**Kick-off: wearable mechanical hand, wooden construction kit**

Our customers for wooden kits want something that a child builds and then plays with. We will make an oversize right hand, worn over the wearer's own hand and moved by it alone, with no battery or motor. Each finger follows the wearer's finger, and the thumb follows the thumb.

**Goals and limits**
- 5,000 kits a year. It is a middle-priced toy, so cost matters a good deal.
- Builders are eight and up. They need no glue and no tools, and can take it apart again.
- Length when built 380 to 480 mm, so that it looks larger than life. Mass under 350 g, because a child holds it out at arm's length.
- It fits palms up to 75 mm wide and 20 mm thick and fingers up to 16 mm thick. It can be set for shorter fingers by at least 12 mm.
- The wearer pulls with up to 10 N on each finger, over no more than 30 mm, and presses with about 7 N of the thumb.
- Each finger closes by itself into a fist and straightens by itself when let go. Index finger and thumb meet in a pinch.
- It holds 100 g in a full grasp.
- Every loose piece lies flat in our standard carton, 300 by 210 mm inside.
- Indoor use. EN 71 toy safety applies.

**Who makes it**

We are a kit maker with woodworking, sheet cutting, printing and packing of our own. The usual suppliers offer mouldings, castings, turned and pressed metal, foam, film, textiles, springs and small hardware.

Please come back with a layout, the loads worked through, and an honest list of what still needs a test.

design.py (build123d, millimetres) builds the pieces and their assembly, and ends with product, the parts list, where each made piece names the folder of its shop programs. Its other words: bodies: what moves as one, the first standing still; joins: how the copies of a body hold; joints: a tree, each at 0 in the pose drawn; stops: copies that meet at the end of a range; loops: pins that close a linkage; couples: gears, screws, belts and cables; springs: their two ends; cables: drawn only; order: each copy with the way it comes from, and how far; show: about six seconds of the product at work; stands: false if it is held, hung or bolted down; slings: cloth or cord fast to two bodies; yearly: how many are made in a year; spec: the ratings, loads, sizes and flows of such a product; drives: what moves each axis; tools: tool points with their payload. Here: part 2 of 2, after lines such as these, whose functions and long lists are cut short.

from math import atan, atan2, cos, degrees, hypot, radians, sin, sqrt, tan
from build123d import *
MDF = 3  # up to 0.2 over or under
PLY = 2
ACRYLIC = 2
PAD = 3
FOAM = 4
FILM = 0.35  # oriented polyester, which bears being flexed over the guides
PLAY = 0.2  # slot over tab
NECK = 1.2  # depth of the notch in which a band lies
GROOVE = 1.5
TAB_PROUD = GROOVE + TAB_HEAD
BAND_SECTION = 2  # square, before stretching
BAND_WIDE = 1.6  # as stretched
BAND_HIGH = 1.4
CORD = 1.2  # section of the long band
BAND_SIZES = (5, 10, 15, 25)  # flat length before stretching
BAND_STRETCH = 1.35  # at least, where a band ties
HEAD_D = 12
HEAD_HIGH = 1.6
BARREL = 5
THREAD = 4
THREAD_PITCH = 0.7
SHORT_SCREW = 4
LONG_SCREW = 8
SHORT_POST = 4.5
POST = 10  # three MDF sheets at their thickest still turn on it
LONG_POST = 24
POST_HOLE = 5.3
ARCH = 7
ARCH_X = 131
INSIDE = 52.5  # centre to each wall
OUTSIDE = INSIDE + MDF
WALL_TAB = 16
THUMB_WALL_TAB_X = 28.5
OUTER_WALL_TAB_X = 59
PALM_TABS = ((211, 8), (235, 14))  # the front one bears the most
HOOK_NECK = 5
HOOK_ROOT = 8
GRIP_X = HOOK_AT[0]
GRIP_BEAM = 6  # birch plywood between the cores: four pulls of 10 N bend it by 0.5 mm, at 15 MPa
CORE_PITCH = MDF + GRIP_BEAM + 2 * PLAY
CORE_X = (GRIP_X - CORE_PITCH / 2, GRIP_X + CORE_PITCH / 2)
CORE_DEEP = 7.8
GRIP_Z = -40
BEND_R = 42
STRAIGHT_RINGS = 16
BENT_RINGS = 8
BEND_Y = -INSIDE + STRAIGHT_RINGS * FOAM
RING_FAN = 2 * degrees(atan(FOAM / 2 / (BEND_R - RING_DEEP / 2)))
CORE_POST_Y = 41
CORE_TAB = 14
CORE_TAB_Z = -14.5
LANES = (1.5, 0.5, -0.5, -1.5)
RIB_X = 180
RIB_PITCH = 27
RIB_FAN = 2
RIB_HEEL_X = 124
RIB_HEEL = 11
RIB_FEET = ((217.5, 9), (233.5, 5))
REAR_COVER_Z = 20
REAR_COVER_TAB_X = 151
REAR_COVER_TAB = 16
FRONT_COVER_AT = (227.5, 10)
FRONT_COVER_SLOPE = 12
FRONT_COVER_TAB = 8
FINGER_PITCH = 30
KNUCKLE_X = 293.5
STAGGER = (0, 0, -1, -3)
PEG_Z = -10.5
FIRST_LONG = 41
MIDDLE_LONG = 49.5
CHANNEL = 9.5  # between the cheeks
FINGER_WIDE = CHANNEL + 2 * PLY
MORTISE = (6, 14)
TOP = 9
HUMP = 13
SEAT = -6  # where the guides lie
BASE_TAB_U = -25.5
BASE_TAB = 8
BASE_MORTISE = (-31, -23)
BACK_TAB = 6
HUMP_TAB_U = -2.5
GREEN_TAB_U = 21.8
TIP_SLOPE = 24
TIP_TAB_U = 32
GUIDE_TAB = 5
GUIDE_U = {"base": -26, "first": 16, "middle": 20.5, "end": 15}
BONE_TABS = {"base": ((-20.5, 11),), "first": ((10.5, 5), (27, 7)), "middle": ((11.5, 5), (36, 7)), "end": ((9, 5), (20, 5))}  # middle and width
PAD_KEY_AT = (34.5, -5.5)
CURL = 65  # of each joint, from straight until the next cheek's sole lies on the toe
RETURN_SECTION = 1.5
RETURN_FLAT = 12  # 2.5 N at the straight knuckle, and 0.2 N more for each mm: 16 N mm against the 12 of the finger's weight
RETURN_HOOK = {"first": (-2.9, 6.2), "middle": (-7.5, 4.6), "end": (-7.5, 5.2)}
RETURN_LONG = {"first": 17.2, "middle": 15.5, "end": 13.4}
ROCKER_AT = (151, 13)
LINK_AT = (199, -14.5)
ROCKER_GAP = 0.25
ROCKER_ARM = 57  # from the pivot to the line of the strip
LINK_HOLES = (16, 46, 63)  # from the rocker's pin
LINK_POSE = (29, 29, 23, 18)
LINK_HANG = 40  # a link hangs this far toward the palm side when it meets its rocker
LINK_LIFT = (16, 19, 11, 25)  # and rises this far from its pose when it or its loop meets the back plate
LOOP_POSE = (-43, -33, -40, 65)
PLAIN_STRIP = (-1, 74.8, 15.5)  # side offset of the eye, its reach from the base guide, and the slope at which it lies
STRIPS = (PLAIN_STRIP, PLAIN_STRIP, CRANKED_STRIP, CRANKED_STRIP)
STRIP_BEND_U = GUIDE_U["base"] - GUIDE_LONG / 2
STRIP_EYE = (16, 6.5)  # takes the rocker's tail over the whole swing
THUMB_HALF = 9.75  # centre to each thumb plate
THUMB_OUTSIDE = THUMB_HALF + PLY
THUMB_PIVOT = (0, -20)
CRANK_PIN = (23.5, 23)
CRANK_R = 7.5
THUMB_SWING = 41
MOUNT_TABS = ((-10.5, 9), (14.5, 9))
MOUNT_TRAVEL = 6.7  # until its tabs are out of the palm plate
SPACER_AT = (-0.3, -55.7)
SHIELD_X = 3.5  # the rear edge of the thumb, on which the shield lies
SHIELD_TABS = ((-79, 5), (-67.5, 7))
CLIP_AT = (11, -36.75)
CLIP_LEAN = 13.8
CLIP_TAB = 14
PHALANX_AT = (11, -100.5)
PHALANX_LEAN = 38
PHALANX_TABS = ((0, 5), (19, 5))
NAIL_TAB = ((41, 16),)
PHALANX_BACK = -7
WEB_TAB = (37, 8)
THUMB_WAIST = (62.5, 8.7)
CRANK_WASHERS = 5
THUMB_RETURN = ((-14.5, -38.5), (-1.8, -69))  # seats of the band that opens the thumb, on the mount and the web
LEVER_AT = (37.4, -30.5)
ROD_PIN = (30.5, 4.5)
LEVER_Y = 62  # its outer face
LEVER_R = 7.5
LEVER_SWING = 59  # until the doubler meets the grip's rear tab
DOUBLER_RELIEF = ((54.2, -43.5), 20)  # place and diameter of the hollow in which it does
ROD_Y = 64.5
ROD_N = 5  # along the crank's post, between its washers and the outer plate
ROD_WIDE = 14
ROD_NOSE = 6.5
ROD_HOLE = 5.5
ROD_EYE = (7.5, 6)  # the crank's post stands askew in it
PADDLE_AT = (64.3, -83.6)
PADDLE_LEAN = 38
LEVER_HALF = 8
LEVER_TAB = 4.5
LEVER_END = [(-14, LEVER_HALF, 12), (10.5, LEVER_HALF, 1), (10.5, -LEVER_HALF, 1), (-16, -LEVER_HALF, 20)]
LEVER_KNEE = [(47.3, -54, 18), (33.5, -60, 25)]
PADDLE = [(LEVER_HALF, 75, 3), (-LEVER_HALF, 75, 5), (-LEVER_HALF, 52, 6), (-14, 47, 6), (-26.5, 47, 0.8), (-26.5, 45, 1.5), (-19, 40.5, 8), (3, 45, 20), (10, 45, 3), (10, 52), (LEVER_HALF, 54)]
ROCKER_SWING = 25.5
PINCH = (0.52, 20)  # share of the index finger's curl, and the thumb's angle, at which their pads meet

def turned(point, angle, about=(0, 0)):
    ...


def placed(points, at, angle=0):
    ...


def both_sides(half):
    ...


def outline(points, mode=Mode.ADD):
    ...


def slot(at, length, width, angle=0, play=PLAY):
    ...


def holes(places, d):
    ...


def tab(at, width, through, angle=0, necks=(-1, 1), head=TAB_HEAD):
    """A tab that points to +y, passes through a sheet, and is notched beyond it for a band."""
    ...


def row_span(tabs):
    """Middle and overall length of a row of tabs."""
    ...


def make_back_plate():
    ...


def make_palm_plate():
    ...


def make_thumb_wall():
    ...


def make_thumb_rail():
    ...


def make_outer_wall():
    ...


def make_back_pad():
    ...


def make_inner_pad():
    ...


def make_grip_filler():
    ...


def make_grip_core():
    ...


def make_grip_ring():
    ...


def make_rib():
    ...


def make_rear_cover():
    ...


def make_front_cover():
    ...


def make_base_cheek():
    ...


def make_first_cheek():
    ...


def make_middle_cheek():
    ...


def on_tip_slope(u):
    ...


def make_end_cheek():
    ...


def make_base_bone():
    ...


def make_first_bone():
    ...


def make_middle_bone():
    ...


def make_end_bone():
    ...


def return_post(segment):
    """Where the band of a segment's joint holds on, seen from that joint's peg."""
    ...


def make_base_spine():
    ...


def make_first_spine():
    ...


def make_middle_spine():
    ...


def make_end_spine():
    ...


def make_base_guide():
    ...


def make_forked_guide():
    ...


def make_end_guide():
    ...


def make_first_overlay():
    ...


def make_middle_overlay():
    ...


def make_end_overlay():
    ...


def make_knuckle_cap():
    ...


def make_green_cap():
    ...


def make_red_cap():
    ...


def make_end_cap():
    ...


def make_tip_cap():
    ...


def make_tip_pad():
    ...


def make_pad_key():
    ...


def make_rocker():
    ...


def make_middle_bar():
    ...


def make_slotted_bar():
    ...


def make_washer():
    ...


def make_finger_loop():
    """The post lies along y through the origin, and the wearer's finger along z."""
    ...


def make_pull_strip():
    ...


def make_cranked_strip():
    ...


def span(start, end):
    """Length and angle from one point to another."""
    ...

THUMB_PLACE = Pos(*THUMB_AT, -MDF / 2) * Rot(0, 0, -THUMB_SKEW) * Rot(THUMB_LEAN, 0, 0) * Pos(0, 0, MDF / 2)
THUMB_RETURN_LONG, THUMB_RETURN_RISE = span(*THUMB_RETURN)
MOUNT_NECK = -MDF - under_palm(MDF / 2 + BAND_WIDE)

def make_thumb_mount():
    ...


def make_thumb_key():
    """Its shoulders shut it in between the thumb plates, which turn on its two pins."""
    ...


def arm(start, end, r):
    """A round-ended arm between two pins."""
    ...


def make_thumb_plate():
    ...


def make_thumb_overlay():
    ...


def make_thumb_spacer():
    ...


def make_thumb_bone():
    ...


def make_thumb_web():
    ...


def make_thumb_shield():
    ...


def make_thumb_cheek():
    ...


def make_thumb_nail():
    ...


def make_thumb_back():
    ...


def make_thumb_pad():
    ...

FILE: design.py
# ---- Thumb drive: paddle, lever, push rod
LEVER_TABS = tuple((side * (MDF + PLAY + LEVER_TAB) / 2, LEVER_TAB) for side in (-1, 1))


def lever_features():
    """The pivot and the lower arm, which the paddle crosses half and half."""
    x, z = LEVER_AT
    with Locations(LEVER_AT):
        Circle(LEVER_R)
    outline([turned((x + LEVER_R, z), 7, LEVER_AT), LEVER_KNEE[0], *placed(LEVER_END, PADDLE_AT, -PADDLE_LEAN), LEVER_KNEE[1], turned((x - LEVER_R, z), 7, LEVER_AT)])
    for (along, width), neck in zip(LEVER_TABS, (-1, 1)):
        tab(placed([(along, LEVER_HALF)], PADDLE_AT, -PADDLE_LEAN)[0], width, 0, -PADDLE_LEAN, (neck,))
    slot(placed([(0, LEVER_HALF)], PADDLE_AT, -PADDLE_LEAN)[0], MDF, 2 * LEVER_HALF, -PADDLE_LEAN)
    holes([LEVER_AT], POST_HOLE)


def make_lever():
    with BuildPart() as lever:
        with BuildSketch():
            arm(LEVER_AT, ROD_PIN, LEVER_R)
            lever_features()
            holes([ROD_PIN], POST_HOLE)
        extrude(amount=MDF)
    return lever.part


def make_lever_doubler():
    with BuildPart() as doubler:
        with BuildSketch():
            lever_features()
            holes([DOUBLER_RELIEF[0]], DOUBLER_RELIEF[1])
        extrude(amount=MDF)
    return doubler.part


def make_paddle():
    with BuildPart() as paddle:
        with BuildSketch():
            outline(PADDLE)
            slot((-LEVER_HALF, LEVER_Y - MDF), 2 * LEVER_HALF, 2 * (MDF + PLAY), play=0)
        extrude(amount=MDF)
    return paddle.part


ROD_LINE = (THUMB_PLACE * Pos(CRANK_PIN[0], ROD_N, CRANK_PIN[1])).position - Vector(ROD_PIN[0], ROD_Y, ROD_PIN[1])
ROD_PLAN, ROD_YAW = span((0, 0), (ROD_LINE.X, ROD_LINE.Y))
ROD_LONG, ROD_RISE = span((0, 0), (ROD_PLAN, ROD_LINE.Z))


def make_push_rod():
    half = ROD_WIDE / 2
    with BuildPart() as rod:
        with BuildSketch():
            outline(both_sides([(-half - 1, half, half - 0.5), (ROD_LONG + ROD_NOSE, half, half - 1.5)]))
            holes([(0, 0)], ROD_HOLE)
            with Locations((ROD_LONG, 0)):
                SlotOverall(*ROD_EYE, mode=Mode.SUBTRACT)
        extrude(amount=MDF)
    return rod.part


# ---- Bought: nylon binding posts with their screws, and elastic bands as they lie when stretched
def post_head():
    with BuildSketch(Plane.XZ) as section:
        outline([(0, 0), (HEAD_D / 2, 0), (HEAD_D / 2, HEAD_HIGH - 0.3, 1), (HEAD_D / 4, HEAD_HIGH), (0, HEAD_HIGH)])
    revolve(section.sketch, Axis.Z)


def binding_post(length, screw_length):
    with BuildPart() as post:
        post_head()
        Cylinder(BARREL / 2, length, align=(Align.CENTER, Align.CENTER, Align.MAX))
        with Locations((0, 0, -length)):
            Cylinder(THREAD / 2, screw_length + 1, align=(Align.CENTER, Align.CENTER, Align.MIN), mode=Mode.SUBTRACT)
    return post.part


def make_short_post():
    return binding_post(SHORT_POST, SHORT_SCREW)


def make_post():
    return binding_post(POST, LONG_SCREW)


def make_long_post():
    return binding_post(LONG_POST, LONG_SCREW)


def binding_screw(length):
    with BuildPart() as screw:
        post_head()
        Cylinder(THREAD / 2, length, align=(Align.CENTER, Align.CENTER, Align.MAX))
        with Locations((0, 0, HEAD_HIGH)):
            Box(HEAD_D, 1, HEAD_HIGH, mode=Mode.SUBTRACT)
    return screw.part


def make_short_screw():
    return binding_screw(SHORT_SCREW)


def make_post_screw():
    return binding_screw(LONG_SCREW)


def make_band(length, width):
    """A band round necks that measure length by width."""
    with BuildPart() as band:
        with BuildSketch():
            RectangleRounded(length + 2 * BAND_WIDE, width + 2 * BAND_WIDE, 1.5 * BAND_WIDE)
            Rectangle(length, width, mode=Mode.SUBTRACT)
        extrude(amount=BAND_HIGH)
    return band.part


def make_front_cover_band():
    """The smallest band, stretched into the necks of a short tab. It is drawn round"""
    bore = hypot(FRONT_COVER_TAB - 2 * NECK, PLY)
    with BuildPart() as band:
        with BuildSketch():
            Circle(bore / 2 + BAND_SECTION)
            holes([(0, 0)], bore)
        extrude(amount=BAND_HIGH)
    return band.part


def make_long_band():
    """From under the tongue of the back plate's hook, up on both sides of it and round the grip's posts."""
    half, far = (CORE_PITCH + MDF) / 2, INSIDE - GROOVE
    with BuildPart() as band:
        with BuildSketch():
            outline([(-HOOK_NECK / 2 - CORD, HOOK_ROOT - CORD), (-half - CORD, CORE_POST_Y), (-half - CORD, far + CORD, 1), (half + CORD, far + CORD, 1), (half + CORD, CORE_POST_Y), (HOOK_NECK / 2 + CORD, HOOK_ROOT - CORD)])
            outline([(-HOOK_NECK / 2, HOOK_ROOT - CORD), (-half, CORE_POST_Y), (-half, far), (half, far), (half, CORE_POST_Y), (HOOK_NECK / 2, HOOK_ROOT - CORD)], Mode.SUBTRACT)
        extrude(amount=CORD)
        with BuildSketch(Plane.XZ.offset(-HOOK_ROOT)):
            outline([(-HOOK_NECK / 2 - CORD, CORD / 2), (-HOOK_NECK / 2 - CORD, -MDF - CORD, 1), (HOOK_NECK / 2 + CORD, -MDF - CORD, 1), (HOOK_NECK / 2 + CORD, CORD / 2)])
            slot((0, 0), HOOK_NECK, 2 * MDF, play=0)
        extrude(amount=CORD)
    return band.part


def necked(tabs):
    return row_span(tabs)[1] - 2 * NECK


BANDS = {  # what each band is stretched round
    "Guide band": (GUIDE_TAB - 2 * NECK, FINGER_WIDE), "Cap band": (BACK_TAB - 2 * NECK, FINGER_WIDE), "Mount band": (BASE_TAB - 2 * NECK, FINGER_WIDE),
    "Base band": (necked(BONE_TABS["base"]), PLY), "First band": (necked(BONE_TABS["first"]), PLY), "Middle band": (necked(BONE_TABS["middle"]), PLY), "End band": (necked(BONE_TABS["end"]), PLY),
    "Spine band": (MORTISE[1] - MORTISE[0] - 2 * NECK, PLY), **{f"{segment.capitalize()} return band": (length, PLY + PLAY) for segment, length in RETURN_LONG.items()},
    "Rib heel band": (RIB_HEEL - 2 * NECK, PLY), "Rib foot band": (necked(RIB_FEET), PLY), "Rear cover band": (REAR_COVER_TAB - 2 * NECK, PLY),
    "Wall band": (WALL_TAB - 2 * NECK, MDF + PAD), "Palm band": (necked(PALM_TABS), MDF),
    "Grip top band": (CORE_PITCH + MDF, CORE_TAB - 2 * NECK), "Grip foot band": (CORE_PITCH + MDF, CORE_DEEP - 2 * NECK),
    "Thumb mount band": (necked(MOUNT_TABS), MDF), "Thumb overlay band": (CLIP_TAB - 2 * NECK, PLY + ACRYLIC), "Thumb cheek band": (necked(PHALANX_TABS), PLY),
    "Thumb nail band": (necked(NAIL_TAB), PLY), "Thumb back band": (WEB_TAB[1] - 2 * NECK, PLY), "Thumb pad band": (3 * FOAM + PLY, 2 * THUMB_WAIST[1]),
    "Paddle band": (necked(LEVER_TABS), 2 * MDF), "Thumb return band": (THUMB_RETURN_LONG, MDF + PLAY), "Thumb shield band": (necked(SHIELD_TABS), PLY),
}


# ---- Places
def swung(at, angle):
    """A turn about Y through the point (X, Z); a positive angle takes the front toward the palm side."""
    return Pos(at[0], 0, at[1]) * Rot(0, angle, 0) * Pos(-at[0], 0, -at[1])


def upright(y, at=(0, 0)):
    """A sheet drawn in X and Z, from y toward the little finger."""
    return Pos(at[0], y, at[1]) * Rot(90, 0, 0)


def facing(side, y, at=(0, 0)):
    """A band, post or screw that bears on a face at y and looks to that side."""
    return Pos(at[0], y, at[1]) * Rot(-90 * side, 0, 0)


def pair(y, thickness):
    """Two upright sheets with their inner faces y from the centre."""
    return upright(y + thickness), upright(-y)


HAND = Location(Plane(origin=(215, 0, OUTSIDE + TAB_PROUD), x_dir=(-1, 0, 0), z_dir=(0, 1, 0)))
REAR = HAND * swung((ARCH_X, 0), -ARCH)
FRONT_COVER = HAND * Pos(FRONT_COVER_AT[0], 0, FRONT_COVER_AT[1]) * Rot(0, FRONT_COVER_SLOPE, 0)
RIBS = [HAND * Pos(RIB_X, lane * RIB_PITCH, 0) * Rot(0, 0, lane * RIB_FAN) * Pos(-RIB_X, 0, 0) for lane in LANES]
ROCKER_REST = [degrees((reach - PLAIN_STRIP[1] - shift) / ROCKER_ARM) for (_, reach, _), shift in zip(STRIPS, STAGGER)]  # a finger that stands further back holds its rocker back
ROCKERS = [rib * swung(ROCKER_AT, rest) for rib, rest in zip(RIBS, ROCKER_REST)]
LINKS = [rocker * Pos(LINK_AT[0], 0, LINK_AT[1]) * Rot(0, -pose - rest, 0) for rocker, pose, rest in zip(ROCKERS, LINK_POSE, ROCKER_REST)]
KNUCKLES = [HAND * Pos(KNUCKLE_X + shift, lane * FINGER_PITCH, PEG_Z) for lane, shift in zip(LANES, STAGGER)]
SEGMENTS = {"base": KNUCKLES, "first": KNUCKLES, "middle": [k * Pos(FIRST_LONG, 0, 0) for k in KNUCKLES], "end": [k * Pos(FIRST_LONG + MIDDLE_LONG, 0, 0) for k in KNUCKLES]}
FIRSTS, MIDDLES, ENDS = SEGMENTS["first"], SEGMENTS["middle"], SEGMENTS["end"]
HUMP_CAP = Pos(HUMP_TAB_U, 0, HUMP)
GREEN_CAP = Pos(GREEN_TAB_U, 0, TOP)
TIP_CAP = Pos(TIP_TAB_U, 0, on_tip_slope(TIP_TAB_U)[1]) * Rot(0, TIP_SLOPE, 0)
CAPS = [s[i] * cap for i in range(4) for s, cap in ((FIRSTS, HUMP_CAP), (FIRSTS, GREEN_CAP), (MIDDLES, HUMP_CAP), (ENDS, HUMP_CAP), (ENDS, TIP_CAP))]
THUMB = HAND * THUMB_PLACE
THUMB_REAR = THUMB * Pos(SHIELD_X, 0, 0) * Rot(0, -90, 0)
THUMB_END = THUMB * Pos(PHALANX_AT[0], 0, PHALANX_AT[1]) * Rot(0, 90 - PHALANX_LEAN, 0)
THUMB_CLIP = THUMB * Pos(CLIP_AT[0], 0, CLIP_AT[1]) * Rot(0, 90 - CLIP_LEAN, 0)
LEVER_TIP = HAND * Pos(PADDLE_AT[0], 0, PADDLE_AT[1]) * Rot(0, PADDLE_LEAN, 0)
GRIP_BEND = REAR * Pos(GRIP_X, BEND_Y, GRIP_Z + BEND_R)
GRIP_RINGS = [*(REAR * upright(-INSIDE + (k + 1) * FOAM, (GRIP_X, GRIP_Z)) for k in range(STRAIGHT_RINGS)),
              *(GRIP_BEND * Rot((k + 0.5) * RING_FAN, 0, 0) * upright(FOAM / 2, (0, -BEND_R)) for k in range(BENT_RINGS))]
LINK_HALF = 2.5 * PLY
LINK_WASHERS = [(hole, y) for hole in LINK_HOLES for y in (1.5 * PLY, -PLY / 2)]
ROCKER_Y = PLY / 2 + ROCKER_GAP + PLY
SIDES = (1, -1)


def guide_place(segment):
    return Pos(GUIDE_U[segment], 0, SEAT - PLY)


def between(start, end):
    """A band that straddles an upright sheet, stretched between two seats in X and Z."""
    length, rise = span(start, end)
    return Pos(start[0], 0, start[1]) * Rot(0, -rise, 0) * Pos(length / 2, 0, -BAND_HIGH / 2)


def return_bands(segment):
    return [s * between(return_post(segment), RETURN_HOOK[segment]) for s in SEGMENTS[segment]]


def side_bands(segment, y):
    return [s * facing(side, side * y, (row_span(BONE_TABS[segment])[0], 0)) for s in SEGMENTS[segment] for side in SIDES]


if __name__ == "__main__":
    back_plate, palm_plate, thumb_wall, thumb_rail, outer_wall = make_back_plate(), make_palm_plate(), make_thumb_wall(), make_thumb_rail(), make_outer_wall()
    back_pad, inner_pad, grip_core, grip_filler, grip_ring = make_back_pad(), make_inner_pad(), make_grip_core(), make_grip_filler(), make_grip_ring()
    rib, rear_cover, front_cover = make_rib(), make_rear_cover(), make_front_cover()
    base_cheek, first_cheek, middle_cheek, end_cheek = make_base_cheek(), make_first_cheek(), make_middle_cheek(), make_end_cheek()
    base_bone, first_bone, middle_bone, end_bone = make_base_bone(), make_first_bone(), make_middle_bone(), make_end_bone()
    base_spine, first_spine, middle_spine, end_spine = make_base_spine(), make_first_spine(), make_middle_spine(), make_end_spine()
    base_guide, forked_guide, end_guide = make_base_guide(), make_forked_guide(), make_end_guide()
    first_overlay, middle_overlay, end_overlay = make_first_overlay(), make_middle_overlay(), make_end_overlay()
    knuckle_cap, green_cap, red_cap, end_cap, tip_cap = make_knuckle_cap(), make_green_cap(), make_red_cap(), make_end_cap(), make_tip_cap()
    tip_pad, pad_key = make_tip_pad(), make_pad_key()
    rocker, middle_bar, slotted_bar, washer = make_rocker(), make_middle_bar(), make_slotted_bar(), make_washer()
    finger_loop, pull_strip, cranked_strip = make_finger_loop(), make_pull_strip(), make_cranked_strip()
    thumb_mount, thumb_key, thumb_plate, thumb_overlay, thumb_spacer, thumb_shield = make_thumb_mount(), make_thumb_key(), make_thumb_plate(), make_thumb_overlay(), make_thumb_spacer(), make_thumb_shield()
    thumb_bone, thumb_web, thumb_cheek, thumb_nail, thumb_back, thumb_pad = make_thumb_bone(), make_thumb_web(), make_thumb_cheek(), make_thumb_nail(), make_thumb_back(), make_thumb_pad()
    lever, lever_doubler, paddle, push_rod = make_lever(), make_lever_doubler(), make_paddle(), make_push_rod()
    short_post, post, long_post, short_screw, post_screw, long_band = make_short_post(), make_post(), make_long_post(), make_short_screw(), make_post_screw(), make_long_band()
    band, front_cover_band = {name: make_band(*size) for name, size in BANDS.items()}, make_front_cover_band()
    cheeks, overlays, flat, centred = pair(CHANNEL / 2, PLY), pair(FINGER_WIDE / 2, ACRYLIC), Pos(0, 0, -PLY / 2), upright(PLY / 2)

    assembly = Compound(children=[
        REAR * Pos(0, 0, -MDF) * back_plate,  # Back plate-1
        HAND * Pos(0, 0, -MDF) * palm_plate,  # Palm plate-1
        REAR * upright(OUTSIDE) * thumb_wall,  # Thumb wall-1
        HAND * upright(OUTSIDE) * thumb_rail,  # Thumb rail-1
        HAND * upright(-INSIDE) * outer_wall,  # Outer wall-1
        REAR * back_pad,  # Back pad-1
        REAR * Pos(0, 0, -MDF - PAD) * inner_pad,  # Inner pad-1
        *[REAR * Location(Plane.YZ.offset(x - MDF / 2)) * grip_core for x in CORE_X],  # Grip core
        REAR * Location(Plane.YZ.offset(GRIP_X - GRIP_BEAM / 2)) * grip_filler,  # Grip filler-1
        *[place * grip_ring for place in GRIP_RINGS],  # Grip ring
        *[place * centred * rib for place in RIBS],  # Rib
        REAR * Pos(0, 0, REAR_COVER_Z) * rear_cover,  # Rear cover-1
        FRONT_COVER * front_cover,  # Front cover-1
        *[s * side * base_cheek for s in KNUCKLES for side in cheeks],  # Finger base cheek
        *[s * side * first_cheek for s in FIRSTS for side in cheeks],  # Finger first cheek
        *[s * side * middle_cheek for s in MIDDLES for side in cheeks],  # Finger middle cheek
        *[s * side * end_cheek for s in ENDS for side in cheeks],  # Finger end cheek
        *[s * flat * base_bone for s in KNUCKLES],  # Finger base bone
        *[s * flat * first_bone for s in FIRSTS],  # Finger first bone
        *[s * flat * middle_bone for s in MIDDLES],  # Finger middle bone
        *[s * flat * end_bone for s in ENDS],  # Finger end bone
        *[s * centred * base_spine for s in KNUCKLES],  # Finger base spine
        *[s * centred * first_spine for s in FIRSTS],  # Finger first spine
        *[s * centred * middle_spine for s in MIDDLES],  # Finger middle spine
        *[s * centred * end_spine for s in ENDS],  # Finger end spine
        *[s * guide_place("base") * base_guide for s in KNUCKLES],  # Base guide
        *[SEGMENTS[name][i] * guide_place(name) * forked_guide for i in range(4) for name in ("first", "middle")],  # Forked guide
        *[s * guide_place("end") * end_guide for s in ENDS],  # End guide
        *[s * side * first_overlay for s in FIRSTS for side in overlays],  # First overlay
        *[s * side * middle_overlay for s in MIDDLES for side in overlays],  # Middle overlay
        *[s * side * end_overlay for s in ENDS for side in overlays],  # End overlay
        *[place * knuckle_cap for place in CAPS[0::5]],  # Knuckle cap
        *[place * green_cap for place in CAPS[1::5]],  # Green cap
        *[place * red_cap for place in CAPS[2::5]],  # Red cap
        *[place * end_cap for place in CAPS[3::5]],  # End cap
        *[place * tip_cap for place in CAPS[4::5]],  # Tip cap
        *[s * side * tip_pad for s in ENDS for side in pair(CHANNEL / 2 - FOAM, FOAM)],  # Fingertip pad
        *[s * Pos(PAD_KEY_AT[0], 0, PAD_KEY_AT[1]) * flat * pad_key for s in ENDS],  # Pad key
        *[s * Pos(STRIP_BEND_U, 0, SEAT) * pull_strip for s in KNUCKLES[:2]],  # Pull strip
        *[s * Pos(STRIP_BEND_U, 0, SEAT) * cranked_strip for s in KNUCKLES[2:]],  # Cranked strip
        *[place * upright(ROCKER_Y) * rocker for place in ROCKERS],  # Rocker
        *[link * centred * middle_bar for link in LINKS],  # Middle bar
        *[link * side * slotted_bar for link in LINKS for side in pair(LINK_HALF - PLY, PLY)],  # Slotted bar
        *[link * upright(y, (-hole, 0)) * washer for link in LINKS for hole, y in LINK_WASHERS],  # Washer
        *[link * Pos(-LINK_HOLES[2], 0, 0) * Rot(0, -pose, 0) * finger_loop for link, pose in zip(LINKS, LOOP_POSE)],  # Finger loop
        THUMB * upright(MDF / 2) * thumb_mount,  # Thumb mount-1
        THUMB * Location(Plane.YZ.offset(THUMB_PIVOT[0] - MDF / 2)) * thumb_key,  # Thumb key-1
        *[THUMB * side * thumb_plate for side in pair(THUMB_HALF, PLY)],  # Thumb plate
        *[THUMB * side * thumb_overlay for side in pair(THUMB_OUTSIDE, ACRYLIC)],  # Thumb overlay
        THUMB * Pos(SPACER_AT[0], 0, SPACER_AT[1]) * Rot(0, 90, 0) * flat * thumb_spacer,  # Thumb spacer-1
        THUMB_END * flat * thumb_bone,  # Thumb bone-1
        THUMB * centred * thumb_web,  # Thumb web-1
        THUMB_REAR * thumb_shield,  # Thumb shield-1
        *[THUMB_END * side * thumb_cheek for side in pair(THUMB_OUTSIDE, PLY)],  # Thumb cheek
        *[THUMB_END * side * thumb_nail for side in pair(THUMB_HALF + 2 * PLY, ACRYLIC)],  # Thumb nail
        THUMB_END * Pos(0, 0, PHALANX_BACK - ACRYLIC) * thumb_back,  # Thumb back-1
        *[THUMB_END * Pos(0, 0, z) * thumb_pad for z in (PLY / 2, -PLY / 2 - FOAM, -PLY / 2 - 2 * FOAM)],  # Thumb pad
        *[THUMB * upright(-THUMB_HALF + (k + 1) * PLY, CRANK_PIN) * washer for k in range(CRANK_WASHERS)],  # Washer
        HAND * upright(LEVER_Y) * lever,  # Lever-1
        HAND * upright(LEVER_Y - MDF) * lever_doubler,  # Lever doubler-1
        LEVER_TIP * Location(Plane(origin=(MDF / 2, 0, 0), x_dir=(0, 0, 1), z_dir=(-1, 0, 0))) * paddle,  # Paddle-1
        HAND * Pos(ROD_PIN[0], ROD_Y, ROD_PIN[1]) * Rot(0, 0, ROD_YAW) * upright(MDF / 2) * Rot(0, 0, ROD_RISE) * push_rod,  # Push rod-1
        *[HAND * upright(LEVER_Y - MDF + POST, ROD_PIN) * washer],  # Washer
        *[place * facing(1, SHORT_POST - PLY / 2, at) * short_post for place in ROCKERS for at in (ROCKER_AT, LINK_AT)],  # Short post
        *[link * facing(1, LINK_HALF, (-hole, 0)) * post for link in LINKS for hole in LINK_HOLES],  # Post
        *[HAND * facing(-1, INSIDE, LEVER_AT) * post, HAND * facing(1, LEVER_Y - MDF + POST, ROD_PIN) * post],  # Post
        THUMB * facing(-1, -LONG_POST / 2, CRANK_PIN) * long_post,  # Long post-1
        *[place * facing(-1, -PLY / 2, at) * short_screw for place in ROCKERS for at in (ROCKER_AT, LINK_AT)],  # Short screw
        *[link * facing(-1, -LINK_HALF, (-hole, 0)) * post_screw for link in LINKS for hole in LINK_HOLES],  # Post screw
        *[HAND * facing(1, INSIDE + POST, LEVER_AT) * post_screw, HAND * facing(-1, LEVER_Y - MDF, ROD_PIN) * post_screw, THUMB * facing(1, LONG_POST / 2, CRANK_PIN) * post_screw],  # Post screw
        *[SEGMENTS[name][i] * guide_place(name) * Pos(0, 0, -BAND_HIGH) * band["Guide band"] for i in range(4) for name in SEGMENTS],  # Guide band
        *[place * Pos(0, 0, ACRYLIC) * band["Cap band"] for place in CAPS],  # Cap band
        *[s * Pos(BASE_TAB_U, 0, -PEG_Z) * band["Mount band"] for s in KNUCKLES],  # Mount band
        *[place * band["Base band"] for place in side_bands("base", FINGER_WIDE / 2)],  # Base band
        *[place * band["First band"] for place in side_bands("first", FINGER_WIDE / 2 + ACRYLIC)],  # First band
        *[place * band["Middle band"] for place in side_bands("middle", FINGER_WIDE / 2 + ACRYLIC)],  # Middle band
        *[place * band["End band"] for place in side_bands("end", FINGER_WIDE / 2 + ACRYLIC)],  # End band
        *[SEGMENTS[name][i] * Pos(sum(BASE_MORTISE if name == "base" else MORTISE) / 2, 0, -PLY / 2 - BAND_HIGH) * band["Spine band"] for i in range(4) for name in SEGMENTS],  # Spine band
        *[place * band["First return band"] for place in return_bands("first")],  # First return band
        *[place * band["Middle return band"] for place in return_bands("middle")],  # Middle return band
        *[place * band["End return band"] for place in return_bands("end")],  # End return band
        *[place * swung((ARCH_X, 0), -ARCH) * Pos(RIB_HEEL_X, 0, -MDF - BAND_HIGH) * band["Rib heel band"] for place in RIBS],  # Rib heel band
        *[place * Pos(row_span(RIB_FEET)[0], 0, -MDF - BAND_HIGH) * band["Rib foot band"] for place in RIBS],  # Rib foot band
        *[place * swung((ARCH_X, 0), -ARCH) * Pos(REAR_COVER_TAB_X, 0, REAR_COVER_Z + ACRYLIC) * band["Rear cover band"] for place in RIBS],  # Rear cover band
        *[place * HAND.inverse() * FRONT_COVER * Pos(0, 0, ACRYLIC) * front_cover_band for place in RIBS],  # Front cover band
        *[REAR * facing(side, side * OUTSIDE, (x, -MDF)) * band["Wall band"] for side, x in zip(SIDES, (THUMB_WALL_TAB_X, OUTER_WALL_TAB_X))],  # Wall band

        HAND * facing(-1, -OUTSIDE, (row_span(PALM_TABS)[0], -MDF / 2)) * band["Palm band"],  # Palm band-1
        REAR * facing(1, OUTSIDE, (GRIP_X, CORE_TAB_Z)) * band["Grip top band"],  # Grip top band-1
        REAR * facing(-1, -OUTSIDE, (GRIP_X, GRIP_Z)) * band["Grip foot band"],  # Grip foot band-1
        REAR * Pos(GRIP_X, 0, 0) * long_band,  # Long band-1
        THUMB * Pos(row_span(MOUNT_TABS)[0], 0, MOUNT_NECK) * band["Thumb mount band"],  # Thumb mount band-1
        *[THUMB_CLIP * Pos(0, side * THUMB_OUTSIDE, PLAY) * band["Thumb overlay band"] for side in SIDES],  # Thumb overlay band
        *[THUMB_END * facing(side, side * (THUMB_HALF + 2 * PLY), (row_span(PHALANX_TABS)[0], 0)) * band["Thumb cheek band"] for side in SIDES],  # Thumb cheek band
        *[THUMB_END * facing(side, side * (THUMB_HALF + 2 * PLY + ACRYLIC), (NAIL_TAB[0][0], 0)) * band["Thumb nail band"] for side in SIDES],  # Thumb nail band
        THUMB_END * Pos(WEB_TAB[0], 0, PHALANX_BACK - ACRYLIC - BAND_HIGH) * band["Thumb back band"],  # Thumb back band-1
        THUMB_END * Pos(THUMB_WAIST[0] - BAND_HIGH / 2, 0, -FOAM / 2) * Rot(0, 90, 0) * band["Thumb pad band"],  # Thumb pad band-1
        THUMB_REAR * Pos(row_span(SHIELD_TABS)[0], 0, PLY) * band["Thumb shield band"],  # Thumb shield band-1
        THUMB * between(*THUMB_RETURN) * band["Thumb return band"],  # Thumb return band-1
        LEVER_TIP * Pos(0, LEVER_Y - MDF, LEVER_HALF) * band["Paddle band"],  # Paddle band-1
    ])


# ---- The product
def at(place, x=0, y=0, z=0):
    return list((place * Pos(x, y, z)).position)


def way(place, x=0, y=0, z=0):
    return [b - a for a, b in zip(at(place), at(place, x, y, z))]


def some(name, count, i=0):
    """The i-th lot of count copies of a piece."""
    return [f"{name}-{count * i + k + 1}" for k in range(count)]


def put(copies, place=None, move=None, travel=12):
    step = {"put": [copies] if isinstance(copies, str) else list(copies)}
    return {**step, "from": way(place, *move), "travel": travel} if move else step


def stretch(*copies, how="opened"):
    """A band is pulled open and let go in its seat; it has no straight way in."""
    return {"put": list(copies), "in_place": how}


MADE = {
    ("MDF", "maple"): ["Back plate", "Palm plate", "Thumb wall", "Thumb rail", "Outer wall", "Grip core", "Thumb mount", "Thumb key", "Lever", "Lever doubler", "Paddle", "Push rod"],
    ("plywood", "plywood"): ["Grip filler", "Rib", *(f"Finger {segment} {piece}" for piece in ("cheek", "bone", "spine") for segment in SEGMENTS), "Base guide", "Forked guide", "End guide", "Pad key",
                             "Rocker", "Middle bar", "Slotted bar", "Washer", "Thumb plate", "Thumb spacer", "Thumb bone", "Thumb web", "Thumb shield", "Thumb cheek"],
    ("acrylic", "#d0101e plastic"): ["Rear cover", "Front cover", "Red cap", "Thumb nail"],
    ("acrylic", "#62e81e plastic"): ["Green cap", "Thumb overlay", "Thumb back"],
    ("acrylic", "#0a78e6 plastic"): ["First overlay", "Middle overlay", "End overlay"],
    ("acrylic", "clear"): ["Knuckle cap", "End cap", "Tip cap"],
    ("foam", "#2848c0 foam"): ["Back pad", "Inner pad", "Grip ring", "Fingertip pad", "Thumb pad"],
    ("PET", "clear"): ["Pull strip", "Cranked strip", "Finger loop"],
}
pieces = {name: {"folder": name.lower().replace(" ", "_"), "material": material, "finish": finish} for (material, finish), names in MADE.items() for name in names}
for name in MADE["PET", "clear"]:
    pieces[name]["flexible"] = True
# Face grain, in degrees from a piece's x, where it doesn't run along the longer side. On the bias every veneer of a bone runs both into the pegs and along the nose
GRAIN = {"Forked guide": 0, **{f"Finger {segment} bone": 45 for segment in SEGMENTS}}
RETURNS = [f"{segment.capitalize()} return band" for segment in RETURN_HOOK]
BAND_COLOUR = {"Mount band": "#f2e4e0", "Thumb pad band": "#dca07c", **dict.fromkeys(RETURNS, "#ecd9b4")}
for name, (length, width) in BANDS.items():
    section, flat_length = (RETURN_SECTION, RETURN_FLAT) if name in RETURNS else (BAND_SECTION, max(size for size in BAND_SIZES if BAND_STRETCH * size <= length + width))
    pieces[name] = {"bought": f"elastic band {section} x {section}, {flat_length} mm flat, as {name.lower()}", "material": "rubber NR", "finish": BAND_COLOUR.get(name, "#ecd060") + " rubber"}
pieces["Front cover band"] = {"bought": f"elastic band {BAND_SECTION} x {BAND_SECTION}, {BAND_SIZES[0]} mm flat, as front cover band", "material": "rubber NR", "finish": "#ecd060 rubber"}
pieces["Long band"] = {"bought": f"elastic band {CORD} x {CORD}, 40 mm flat", "material": "rubber NR", "finish": "#dc9060 rubber"}
for name, length, screw_length in (("Short post", SHORT_POST, SHORT_SCREW), ("Post", POST, LONG_SCREW), ("Long post", LONG_POST, LONG_SCREW)):
    pieces[name] = {"bought": f"nylon binding post {BARREL} x {length:g}, M{THREAD}, head {HEAD_D}", "material": "PA6", "finish": "black plastic",
                    "threads": [{"male": False, "d": THREAD, "pitch": THREAD_PITCH, "from": [0, 0, -length], "to": [0, 0, screw_length + 1 - length]}]}
for name, length in (("Short screw", SHORT_SCREW), ("Post screw", LONG_SCREW)):  # at a pivot the screw seats on the end of its post, so it locks and leaves the joint free
    pieces[name] = {"bought": f"nylon binding screw M{THREAD} x {length}, slotted head {HEAD_D}", "material": "PA6", "finish": "black plastic",
                    "threads": [{"male": True, "d": THREAD, "pitch": THREAD_PITCH, "from": [0, 0, 0], "to": [0, 0, -length]}]}

X, Y, Z = (1, 0, 0), (0, 1, 0), (0, 0, 1)
BACK, DOWN, OUT = (-1, 0, 0), (0, 0, -1), (0, -1, 0)
FINGERS = ("index", "middle", "ring", "little")
LAG = [round(pose + rest - LINK_HANG) for pose, rest in zip(LINK_POSE, ROCKER_REST)]  # a pulled link lags behind its rocker and so keeps its line
bodies, joins, joints, stops, couples, springs, slings, cables = {"frame": ["Back plate-1"]}, [], [], [], [], [], [], []
finger_steps, drive_steps = [], []

for i, finger in enumerate(FINGERS):
    cheek = {s: some(f"Finger {s} cheek", 2, i) for s in SEGMENTS}
    bone = {s: f"Finger {s} bone-{i + 1}" for s in SEGMENTS}
    spine = {s: f"Finger {s} spine-{i + 1}" for s in SEGMENTS}
    guide = dict(zip(SEGMENTS, [f"Base guide-{i + 1}", *some("Forked guide", 2, i), f"End guide-{i + 1}"]))
    guide_band = dict(zip(SEGMENTS, some("Guide band", 4, i)))
    side_band = {s: some(f"{s.capitalize()} band", 2, i) for s in SEGMENTS}
    overlay = {s: some(f"{s.capitalize()} overlay", 2, i) for s in ("first", "middle", "end")}
    caps = [(s, f"{cap} cap-{i + 1}", tie) for (s, cap), tie in zip((("first", "Knuckle"), ("first", "Green"), ("middle", "Red"), ("end", "End"), ("end", "Tip")), some("Cap band", 5, i))]
    spine_band = dict(zip(SEGMENTS, some("Spine band", 4, i)))
    returns, pads = [f"{name}-{i + 1}" for name in RETURNS], some("Fingertip pad", 2, i)
    key, strip, mount_band = f"Pad key-{i + 1}", [*some("Pull strip", 2), *some("Cranked strip", 2)][i], f"Mount band-{i + 1}"
    rib_copy, rocker_copy, bar, loop = f"Rib-{i + 1}", f"Rocker-{i + 1}", f"Middle bar-{i + 1}", f"Finger loop-{i + 1}"
    bars, washers, posts, pins = some("Slotted bar", 2, i), some("Washer", len(LINK_WASHERS), i), some("Post", 3, i), some("Short post", 2, i)
    pin_screws, link_screws = some("Short screw", 2, i), some("Post screw", 3, i)
    body = {"base": "frame", **{s: f"{finger} {s} segment" for s in overlay}}

    for s, tie in zip(overlay, returns):
        bodies[body[s]] = [*cheek[s], bone[s], spine[s], spine_band[s], guide[s], guide_band[s], *side_band[s], *overlay[s], *(c for on, *two in caps if on == s for c in two), tie]
    bodies[body["end"]] += [key, *pads]
    bodies[f"{finger} rocker"] = [rocker_copy, pins[1], pin_screws[1]]
    bodies[f"{finger} link"] = [bar, *bars, *washers, *posts, *link_screws, loop]  # the loop can also turn on its post

    # "tie" is an elastic band stretched into the necks of tabs, where it cotters the sheet beneath it
    for s in SEGMENTS:
        joins += [[tie, bone[s], "tie"] for tie in side_band[s]] + [[guide_band[s], held, "tie"] for held in cheek[s]] + [[spine_band[s], spine[s], "tie"]]
    joins += [[tie, held, "tie"] for s, _, tie in caps for held in cheek[s]]
    joins += [[mount_band, held, "tie"] for held in cheek["base"]]
    joins += [[key, held, "press"] for held in pads]
    joins += [[f"{tie} band-{i + 1}", rib_copy, "tie"] for tie in ("Rib heel", "Rib foot", "Rear cover", "Front cover")]

    swing = f"{finger} rocker"
    joints += [{"name": swing, "type": "hinge", "on": "frame", "moves": swing, "at": at(RIBS[i], ROCKER_AT[0], ROCKER_Y - PLY / 2, ROCKER_AT[1]), "axis": way(RIBS[i], *Y), "range": [0, ROCKER_SWING],
                "after": {f"{finger} link": LAG[i]}},  # it can fall 1 to 3 degrees further forward, onto its toe, with the strip slack
               {"name": f"{finger} link", "type": "hinge", "on": swing, "moves": f"{finger} link", "at": at(LINKS[i]), "axis": way(RIBS[i], *Y), "range": [LAG[i], LINK_LIFT[i]], "holds_by": "hand"}]
    for joint, before, s, tie in zip(("knuckle", "middle joint", "end joint"), SEGMENTS, overlay, returns):
        peg, (post_x, post_z), (hook_x, hook_z) = SEGMENTS[s][i], return_post(s), RETURN_HOOK[s]
        joints += [{"name": f"{finger} {joint}", "type": "hinge", "on": body[before], "moves": body[s], "at": at(peg), "axis": way(peg, *Y), "range": [0, CURL]}]
        stops += [{"joint": f"{finger} {joint}", "at": end, "between": [cheek[s][0], cheek[before][0]]} for end in (0, CURL)]
        # The strip fixes only the sum of the three angles; bands, weight and the thing grasped share it out. The ratio is their mean
        couples += [{"follows": f"{finger} {joint}", "drive": swing, "ratio": CURL / ROCKER_SWING, "cable": True}]
        springs += [{"copy": tie, "from": [body[before], at(peg, post_x, 0, post_z)], "to": [body[s], at(peg, hook_x, 0, hook_z)]}]
    # The strip hooks on the end spine and on the rocker, and slides over the guides between them. It belongs to no one body and is counted with the frame
    slings += [[strip, body["end"], swing]]
    off, reach, slope = STRIPS[i]
    eye = (KNUCKLES[i] * Pos(STRIP_BEND_U, 0, SEAT) * Rot(0, -slope, 0), STRIP_EYE[0] + 1 - reach, off, FILM / 2)
    cables += [{"d": FILM, "finish": "clear", "through": [[swing, at(*eye), way(eye[0], *X)], *([body[s], at(SEGMENTS[s][i], GUIDE_U[s], 0, SEAT + FILM / 2), way(HAND, *X)] for s in SEGMENTS)]}]

    steps = []
    for s in SEGMENTS:  # each spine is banded to its bone before a return band pulls at it
        steps += [put(cheek[s][1], HAND, OUT) if steps else put(cheek[s][1]), put(bone[s], HAND, Y), put(spine[s], HAND, Z, 25), stretch(spine_band[s])]
    steps += [put(key, HAND, Y), put(pads[1], HAND, Y, 15), put(pads[0], HAND, Y), *(put(cheek[s][0], HAND, Y) for s in SEGMENTS), stretch(*side_band["base"])]
    steps += [put([overlay[s][k] for s in overlay], HAND, move) for k, move in enumerate((Y, OUT))]
    steps += [stretch(*(tie for s in overlay for tie in side_band[s])), stretch(*returns)]
    steps += [put(cap, CAPS[5 * i + k], Z, 8) for k, (_, cap, _) in reversed(list(enumerate(caps)))]
    steps += [stretch(*(tie for *_, tie in caps))]
    finger_steps += [{"group": f"{finger} finger", "steps": steps}, put(f"@{finger} finger", HAND, DOWN, 15), stretch(mount_band),
                     stretch(strip, how="threaded"), put(guide.values(), HAND, DOWN, 8), stretch(*guide_band.values())]  # the guides shut the strip in

    link_place = LINKS[i]
    steps = [put(posts), put(bars[0], link_place, OUT), put(washers[0::2], link_place, OUT), put([bar, loop], link_place, OUT, 16), put(washers[1::2], link_place, OUT),
             put(bars[1], link_place, OUT), put(link_screws, link_place, OUT)]
    drive_steps += [put(rib_copy, HAND, Z, 15), stretch(f"Rib heel band-{i + 1}", f"Rib foot band-{i + 1}"), put(rocker_copy, RIBS[i], DOWN, 70), put(pins[0], RIBS[i], Y, 6), put(pin_screws[0], RIBS[i], OUT, 6),
                    {"group": f"{finger} pull link", "steps": steps}, put(f"@{finger} pull link", link_place, BACK, 25), put(pins[1], RIBS[i], Y, 6), put(pin_screws[1], RIBS[i], OUT, 6)]

thumb_plates, thumb_overlays, thumb_cheeks, thumb_nails, thumb_pads = (some(f"Thumb {name}", count) for name, count in (("plate", 2), ("overlay", 2), ("cheek", 2), ("nail", 2), ("pad", 3)))
*crank_washers, rod_washer = (f"Washer-{4 * len(LINK_WASHERS) + k + 1}" for k in range(CRANK_WASHERS + 1))
thumb_bands = {name: some(f"Thumb {name} band", 2) for name in ("overlay", "cheek", "nail")}
bodies["thumb"] = [*thumb_plates, *thumb_overlays, *thumb_cheeks, *thumb_nails, *thumb_pads, "Thumb spacer-1", "Thumb bone-1", "Thumb web-1", "Thumb shield-1", "Thumb back-1", *crank_washers, "Long post-1", "Post screw-15",
                   *(tie for two in thumb_bands.values() for tie in two), "Thumb shield band-1", "Thumb back band-1", "Thumb pad band-1", "Thumb return band-1"]
bodies["lever"] = ["Lever-1", "Lever doubler-1", "Paddle-1", "Paddle band-1", "Post-14", "Post screw-14", rod_washer]
bodies["rod"] = ["Push rod-1"]
TIES = {"Wall band-1": ["Back plate-1", "Inner pad-1"], "Wall band-2": ["Back plate-1", "Inner pad-1"], "Palm band-1": ["Palm plate-1"],
        "Grip top band-1": some("Grip core", 2), "Grip foot band-1": some("Grip core", 2), "Long band-1": ["Back plate-1", *some("Grip core", 2)],
        "Thumb mount band-1": ["Thumb mount-1"], "Thumb back band-1": ["Thumb web-1"], "Thumb pad band-1": ["Thumb bone-1", *thumb_pads], "Paddle band-1": ["Lever-1", "Lever doubler-1"],
        "Thumb shield band-1": ["Thumb web-1"]}
for k in range(2):
    TIES |= {thumb_bands["overlay"][k]: [thumb_plates[k], thumb_overlays[k]], thumb_bands["cheek"][k]: ["Thumb bone-1"], thumb_bands["nail"][k]: ["Thumb bone-1"]}
joins += [[tie, held, "tie"] for tie, copies in TIES.items() for held in copies]
# The split tabs only take out the shake: bands and the rail's lap hold the walls on.
joins += [["Back plate-1", wall, "press"] for wall in ("Thumb wall-1", "Thumb rail-1", "Outer wall-1")]

# The rod has no balls: it tilts on its two posts in loose holes
joints += [{"name": "thumb lever", "type": "hinge", "on": "frame", "moves": "lever", "at": at(HAND, LEVER_AT[0], LEVER_Y - MDF, LEVER_AT[1]), "axis": way(HAND, *OUT), "range": [0, LEVER_SWING]},
           {"name": "push rod", "type": "ball", "on": "lever", "moves": "rod", "at": at(HAND, ROD_PIN[0], ROD_Y, ROD_PIN[1]), "axis": way(HAND, *Y), "range": {"tilt": [-4, 4], "lean": [-4, 4], "turn": [0, LEVER_SWING]}},
           {"name": "thumb", "type": "hinge", "on": "frame", "moves": "thumb", "at": at(THUMB, THUMB_PIVOT[0], 0, THUMB_PIVOT[1]), "axis": way(THUMB, *OUT), "range": [0, THUMB_SWING]}]
stops += [{"joint": "thumb", "at": 0, "between": ["Thumb plate-1", "Palm plate-1"]}, {"joint": "thumb lever", "at": LEVER_SWING, "between": ["Lever doubler-1", "Grip core-1"]}]
springs += [{"copy": "Thumb return band-1", **{end: [on, at(THUMB, x, 0, z)] for end, on, (x, z) in zip(("from", "to"), ("frame", "thumb"), THUMB_RETURN)}}]

grip_steps = [put("Grip core-1"), *(put(copy, REAR, X) for copy in ("Grip filler-1", "Grip core-2")), *({"put": [ring], "along": "Grip core-1"} for ring in reversed(some("Grip ring", STRAIGHT_RINGS + BENT_RINGS)))]
thumb_steps = [put("Thumb bone-1"), put("Thumb web-1", THUMB_END, BACK, 60), put(thumb_plates[1], THUMB, OUT), put("Thumb spacer-1", THUMB, Y),
               {"group": "thumb pivot", "steps": [put("Thumb mount-1"), put("Thumb key-1", THUMB, Z, 35)]}, put("@thumb pivot", THUMB, Y), put(thumb_plates[0], THUMB, Y),
               *(put(two[k], THUMB, move) for k, move in enumerate((Y, OUT)) for two in (thumb_overlays, thumb_cheeks, thumb_nails)),
               stretch(*(tie for two in thumb_bands.values() for tie in two)), put("Thumb shield-1", THUMB, BACK), put("Thumb back-1", THUMB_END, DOWN), stretch("Thumb shield band-1", "Thumb back band-1"),
               put(thumb_pads[0], THUMB_END, Z), put(thumb_pads[1], THUMB_END, DOWN), put(thumb_pads[2], THUMB_END, DOWN), stretch("Thumb pad band-1")]
# The cranks go through their slots aslant, and the mount's tabs then go straight in.
thumb_path = [way(THUMB, z=-MOUNT_TRAVEL), way(THUMB, x=-CRANK_R), way(THUMB, THUMB_PIVOT[0] - CRANK_PIN[0], 0, THUMB_PIVOT[1] - CRANK_PIN[1])]
lever_steps = [put("Lever doubler-1"), put("Lever-1", HAND, Y), put("Paddle-1", LEVER_TIP, Z, 25), stretch("Paddle band-1")]
order = [put("Palm plate-1"), put("Thumb rail-1", HAND, BACK, 30), put("Back plate-1", HAND, OUT), put("Back pad-1", REAR, Z), put("Inner pad-1", REAR, DOWN),
         {"group": "grip", "steps": grip_steps}, put("@grip", REAR, DOWN, 20), stretch("Long band-1"),
         put("Thumb wall-1", HAND, Y), stretch("Wall band-1", "Grip top band-1"), *drive_steps,
         put("Outer wall-1", HAND, OUT), stretch("Wall band-2", "Palm band-1", "Grip foot band-1"), *finger_steps,
         put("Rear cover-1", REAR, Z), stretch(*some("Rear cover band", 4)), put("Front cover-1", FRONT_COVER, Z), stretch(*some("Front cover band", 4)),
         {"group": "thumb", "steps": thumb_steps}, {"put": ["@thumb"], "path": thumb_path}, stretch("Thumb mount band-1"), stretch("Thumb return band-1"),
         {"group": "lever", "steps": lever_steps}, put("@lever", HAND, Y), put("Post-13", HAND, OUT), put("Post screw-13", HAND, Y),
         *(put(copy, HAND, Z, 15) for copy in crank_washers), put("Push rod-1", HAND, Z, 20), {"put": ["Long post-1"], "path": [way(THUMB, y=-LONG_POST), way(THUMB, z=20)]}, put("Post screw-15", THUMB, Y),
         put(rod_washer, HAND, Y), put("Post-14", HAND, Y), put("Post screw-14", HAND, OUT)]


def grasp(*curls, thumb=0, seconds=0.5):
    move = {"thumb": thumb}  # the wearer presses the lever; the rod ties its angle to the thumb's
    for finger, lag, curl in zip(FINGERS, LAG, curls):
        move |= {f"{finger} rocker": curl * ROCKER_SWING, f"{finger} link": curl * lag}
    return {"move": move, "seconds": seconds}


product = {
    "name": "Wearable wooden mechanical hand, toy construction kit",
    "yearly": 5000,
    "pieces": pieces,
    "bodies": bodies,
    "joins": joins,
    "joints": joints,
    "stops": stops,
    "loops": [{"between": ["rod", "thumb"], "type": "ball", "at": at(THUMB, CRANK_PIN[0], ROD_N, CRANK_PIN[1]), "axis": way(THUMB, *Y)}],
    "couples": couples,
    "springs": springs,
    "slings": slings,
    "drives": [],  # none: the wearer's fingers pull the loops and the wearer's thumb presses the paddle
    # No supply, motor, sensor or board. The four cables are not extra cords: each is the middle line of a pull strip, from its rocker through the four guides
    "cables": cables,
    "order": order,
    # The rating is the whole hand's, in a full grasp: with 10 N on each loop the four pads press 0.8 N against the thumb, and foam on both sides then grips 1.2 N. One straight finger alone lifts 20 g.
    "tools": [{"on": "Fingertip pad-3", "at": at(ENDS[1], 42, FOAM / 2, -12), "payload_kg": 0.1}],
    "show": [grasp(0, 0, 0, 1), grasp(0, 0, 1, 1), grasp(0, 1, 1, 1), grasp(1, 1, 1, 1), grasp(0, 0, 0, 0, seconds=0.8),
             grasp(0, 0, 0, 0, thumb=THUMB_SWING - 1, seconds=0.7), grasp(0, 0, 0, 0, thumb=PINCH[1]),
             *(grasp(PINCH[0], 0.5, 0.5, 0.5, thumb=PINCH[1], seconds=s) for s in (0.8, 0.4)), grasp(0, 0, 0, 0, seconds=0.8)],
    "stands": False,
    "spec": {"size": [430, None, None], "grams": 310,
             "work": [{"drive": "index rocker", "by": "finger", "out": "index knuckle", "travel": CURL}, {"drive": "thumb lever", "by": "finger", "out": "thumb", "travel": THUMB_SWING}],
             "loads": [{"joint": "index rocker", "newtons": 10}, {"joint": "thumb lever", "newton_metres": 0.4}]},
}
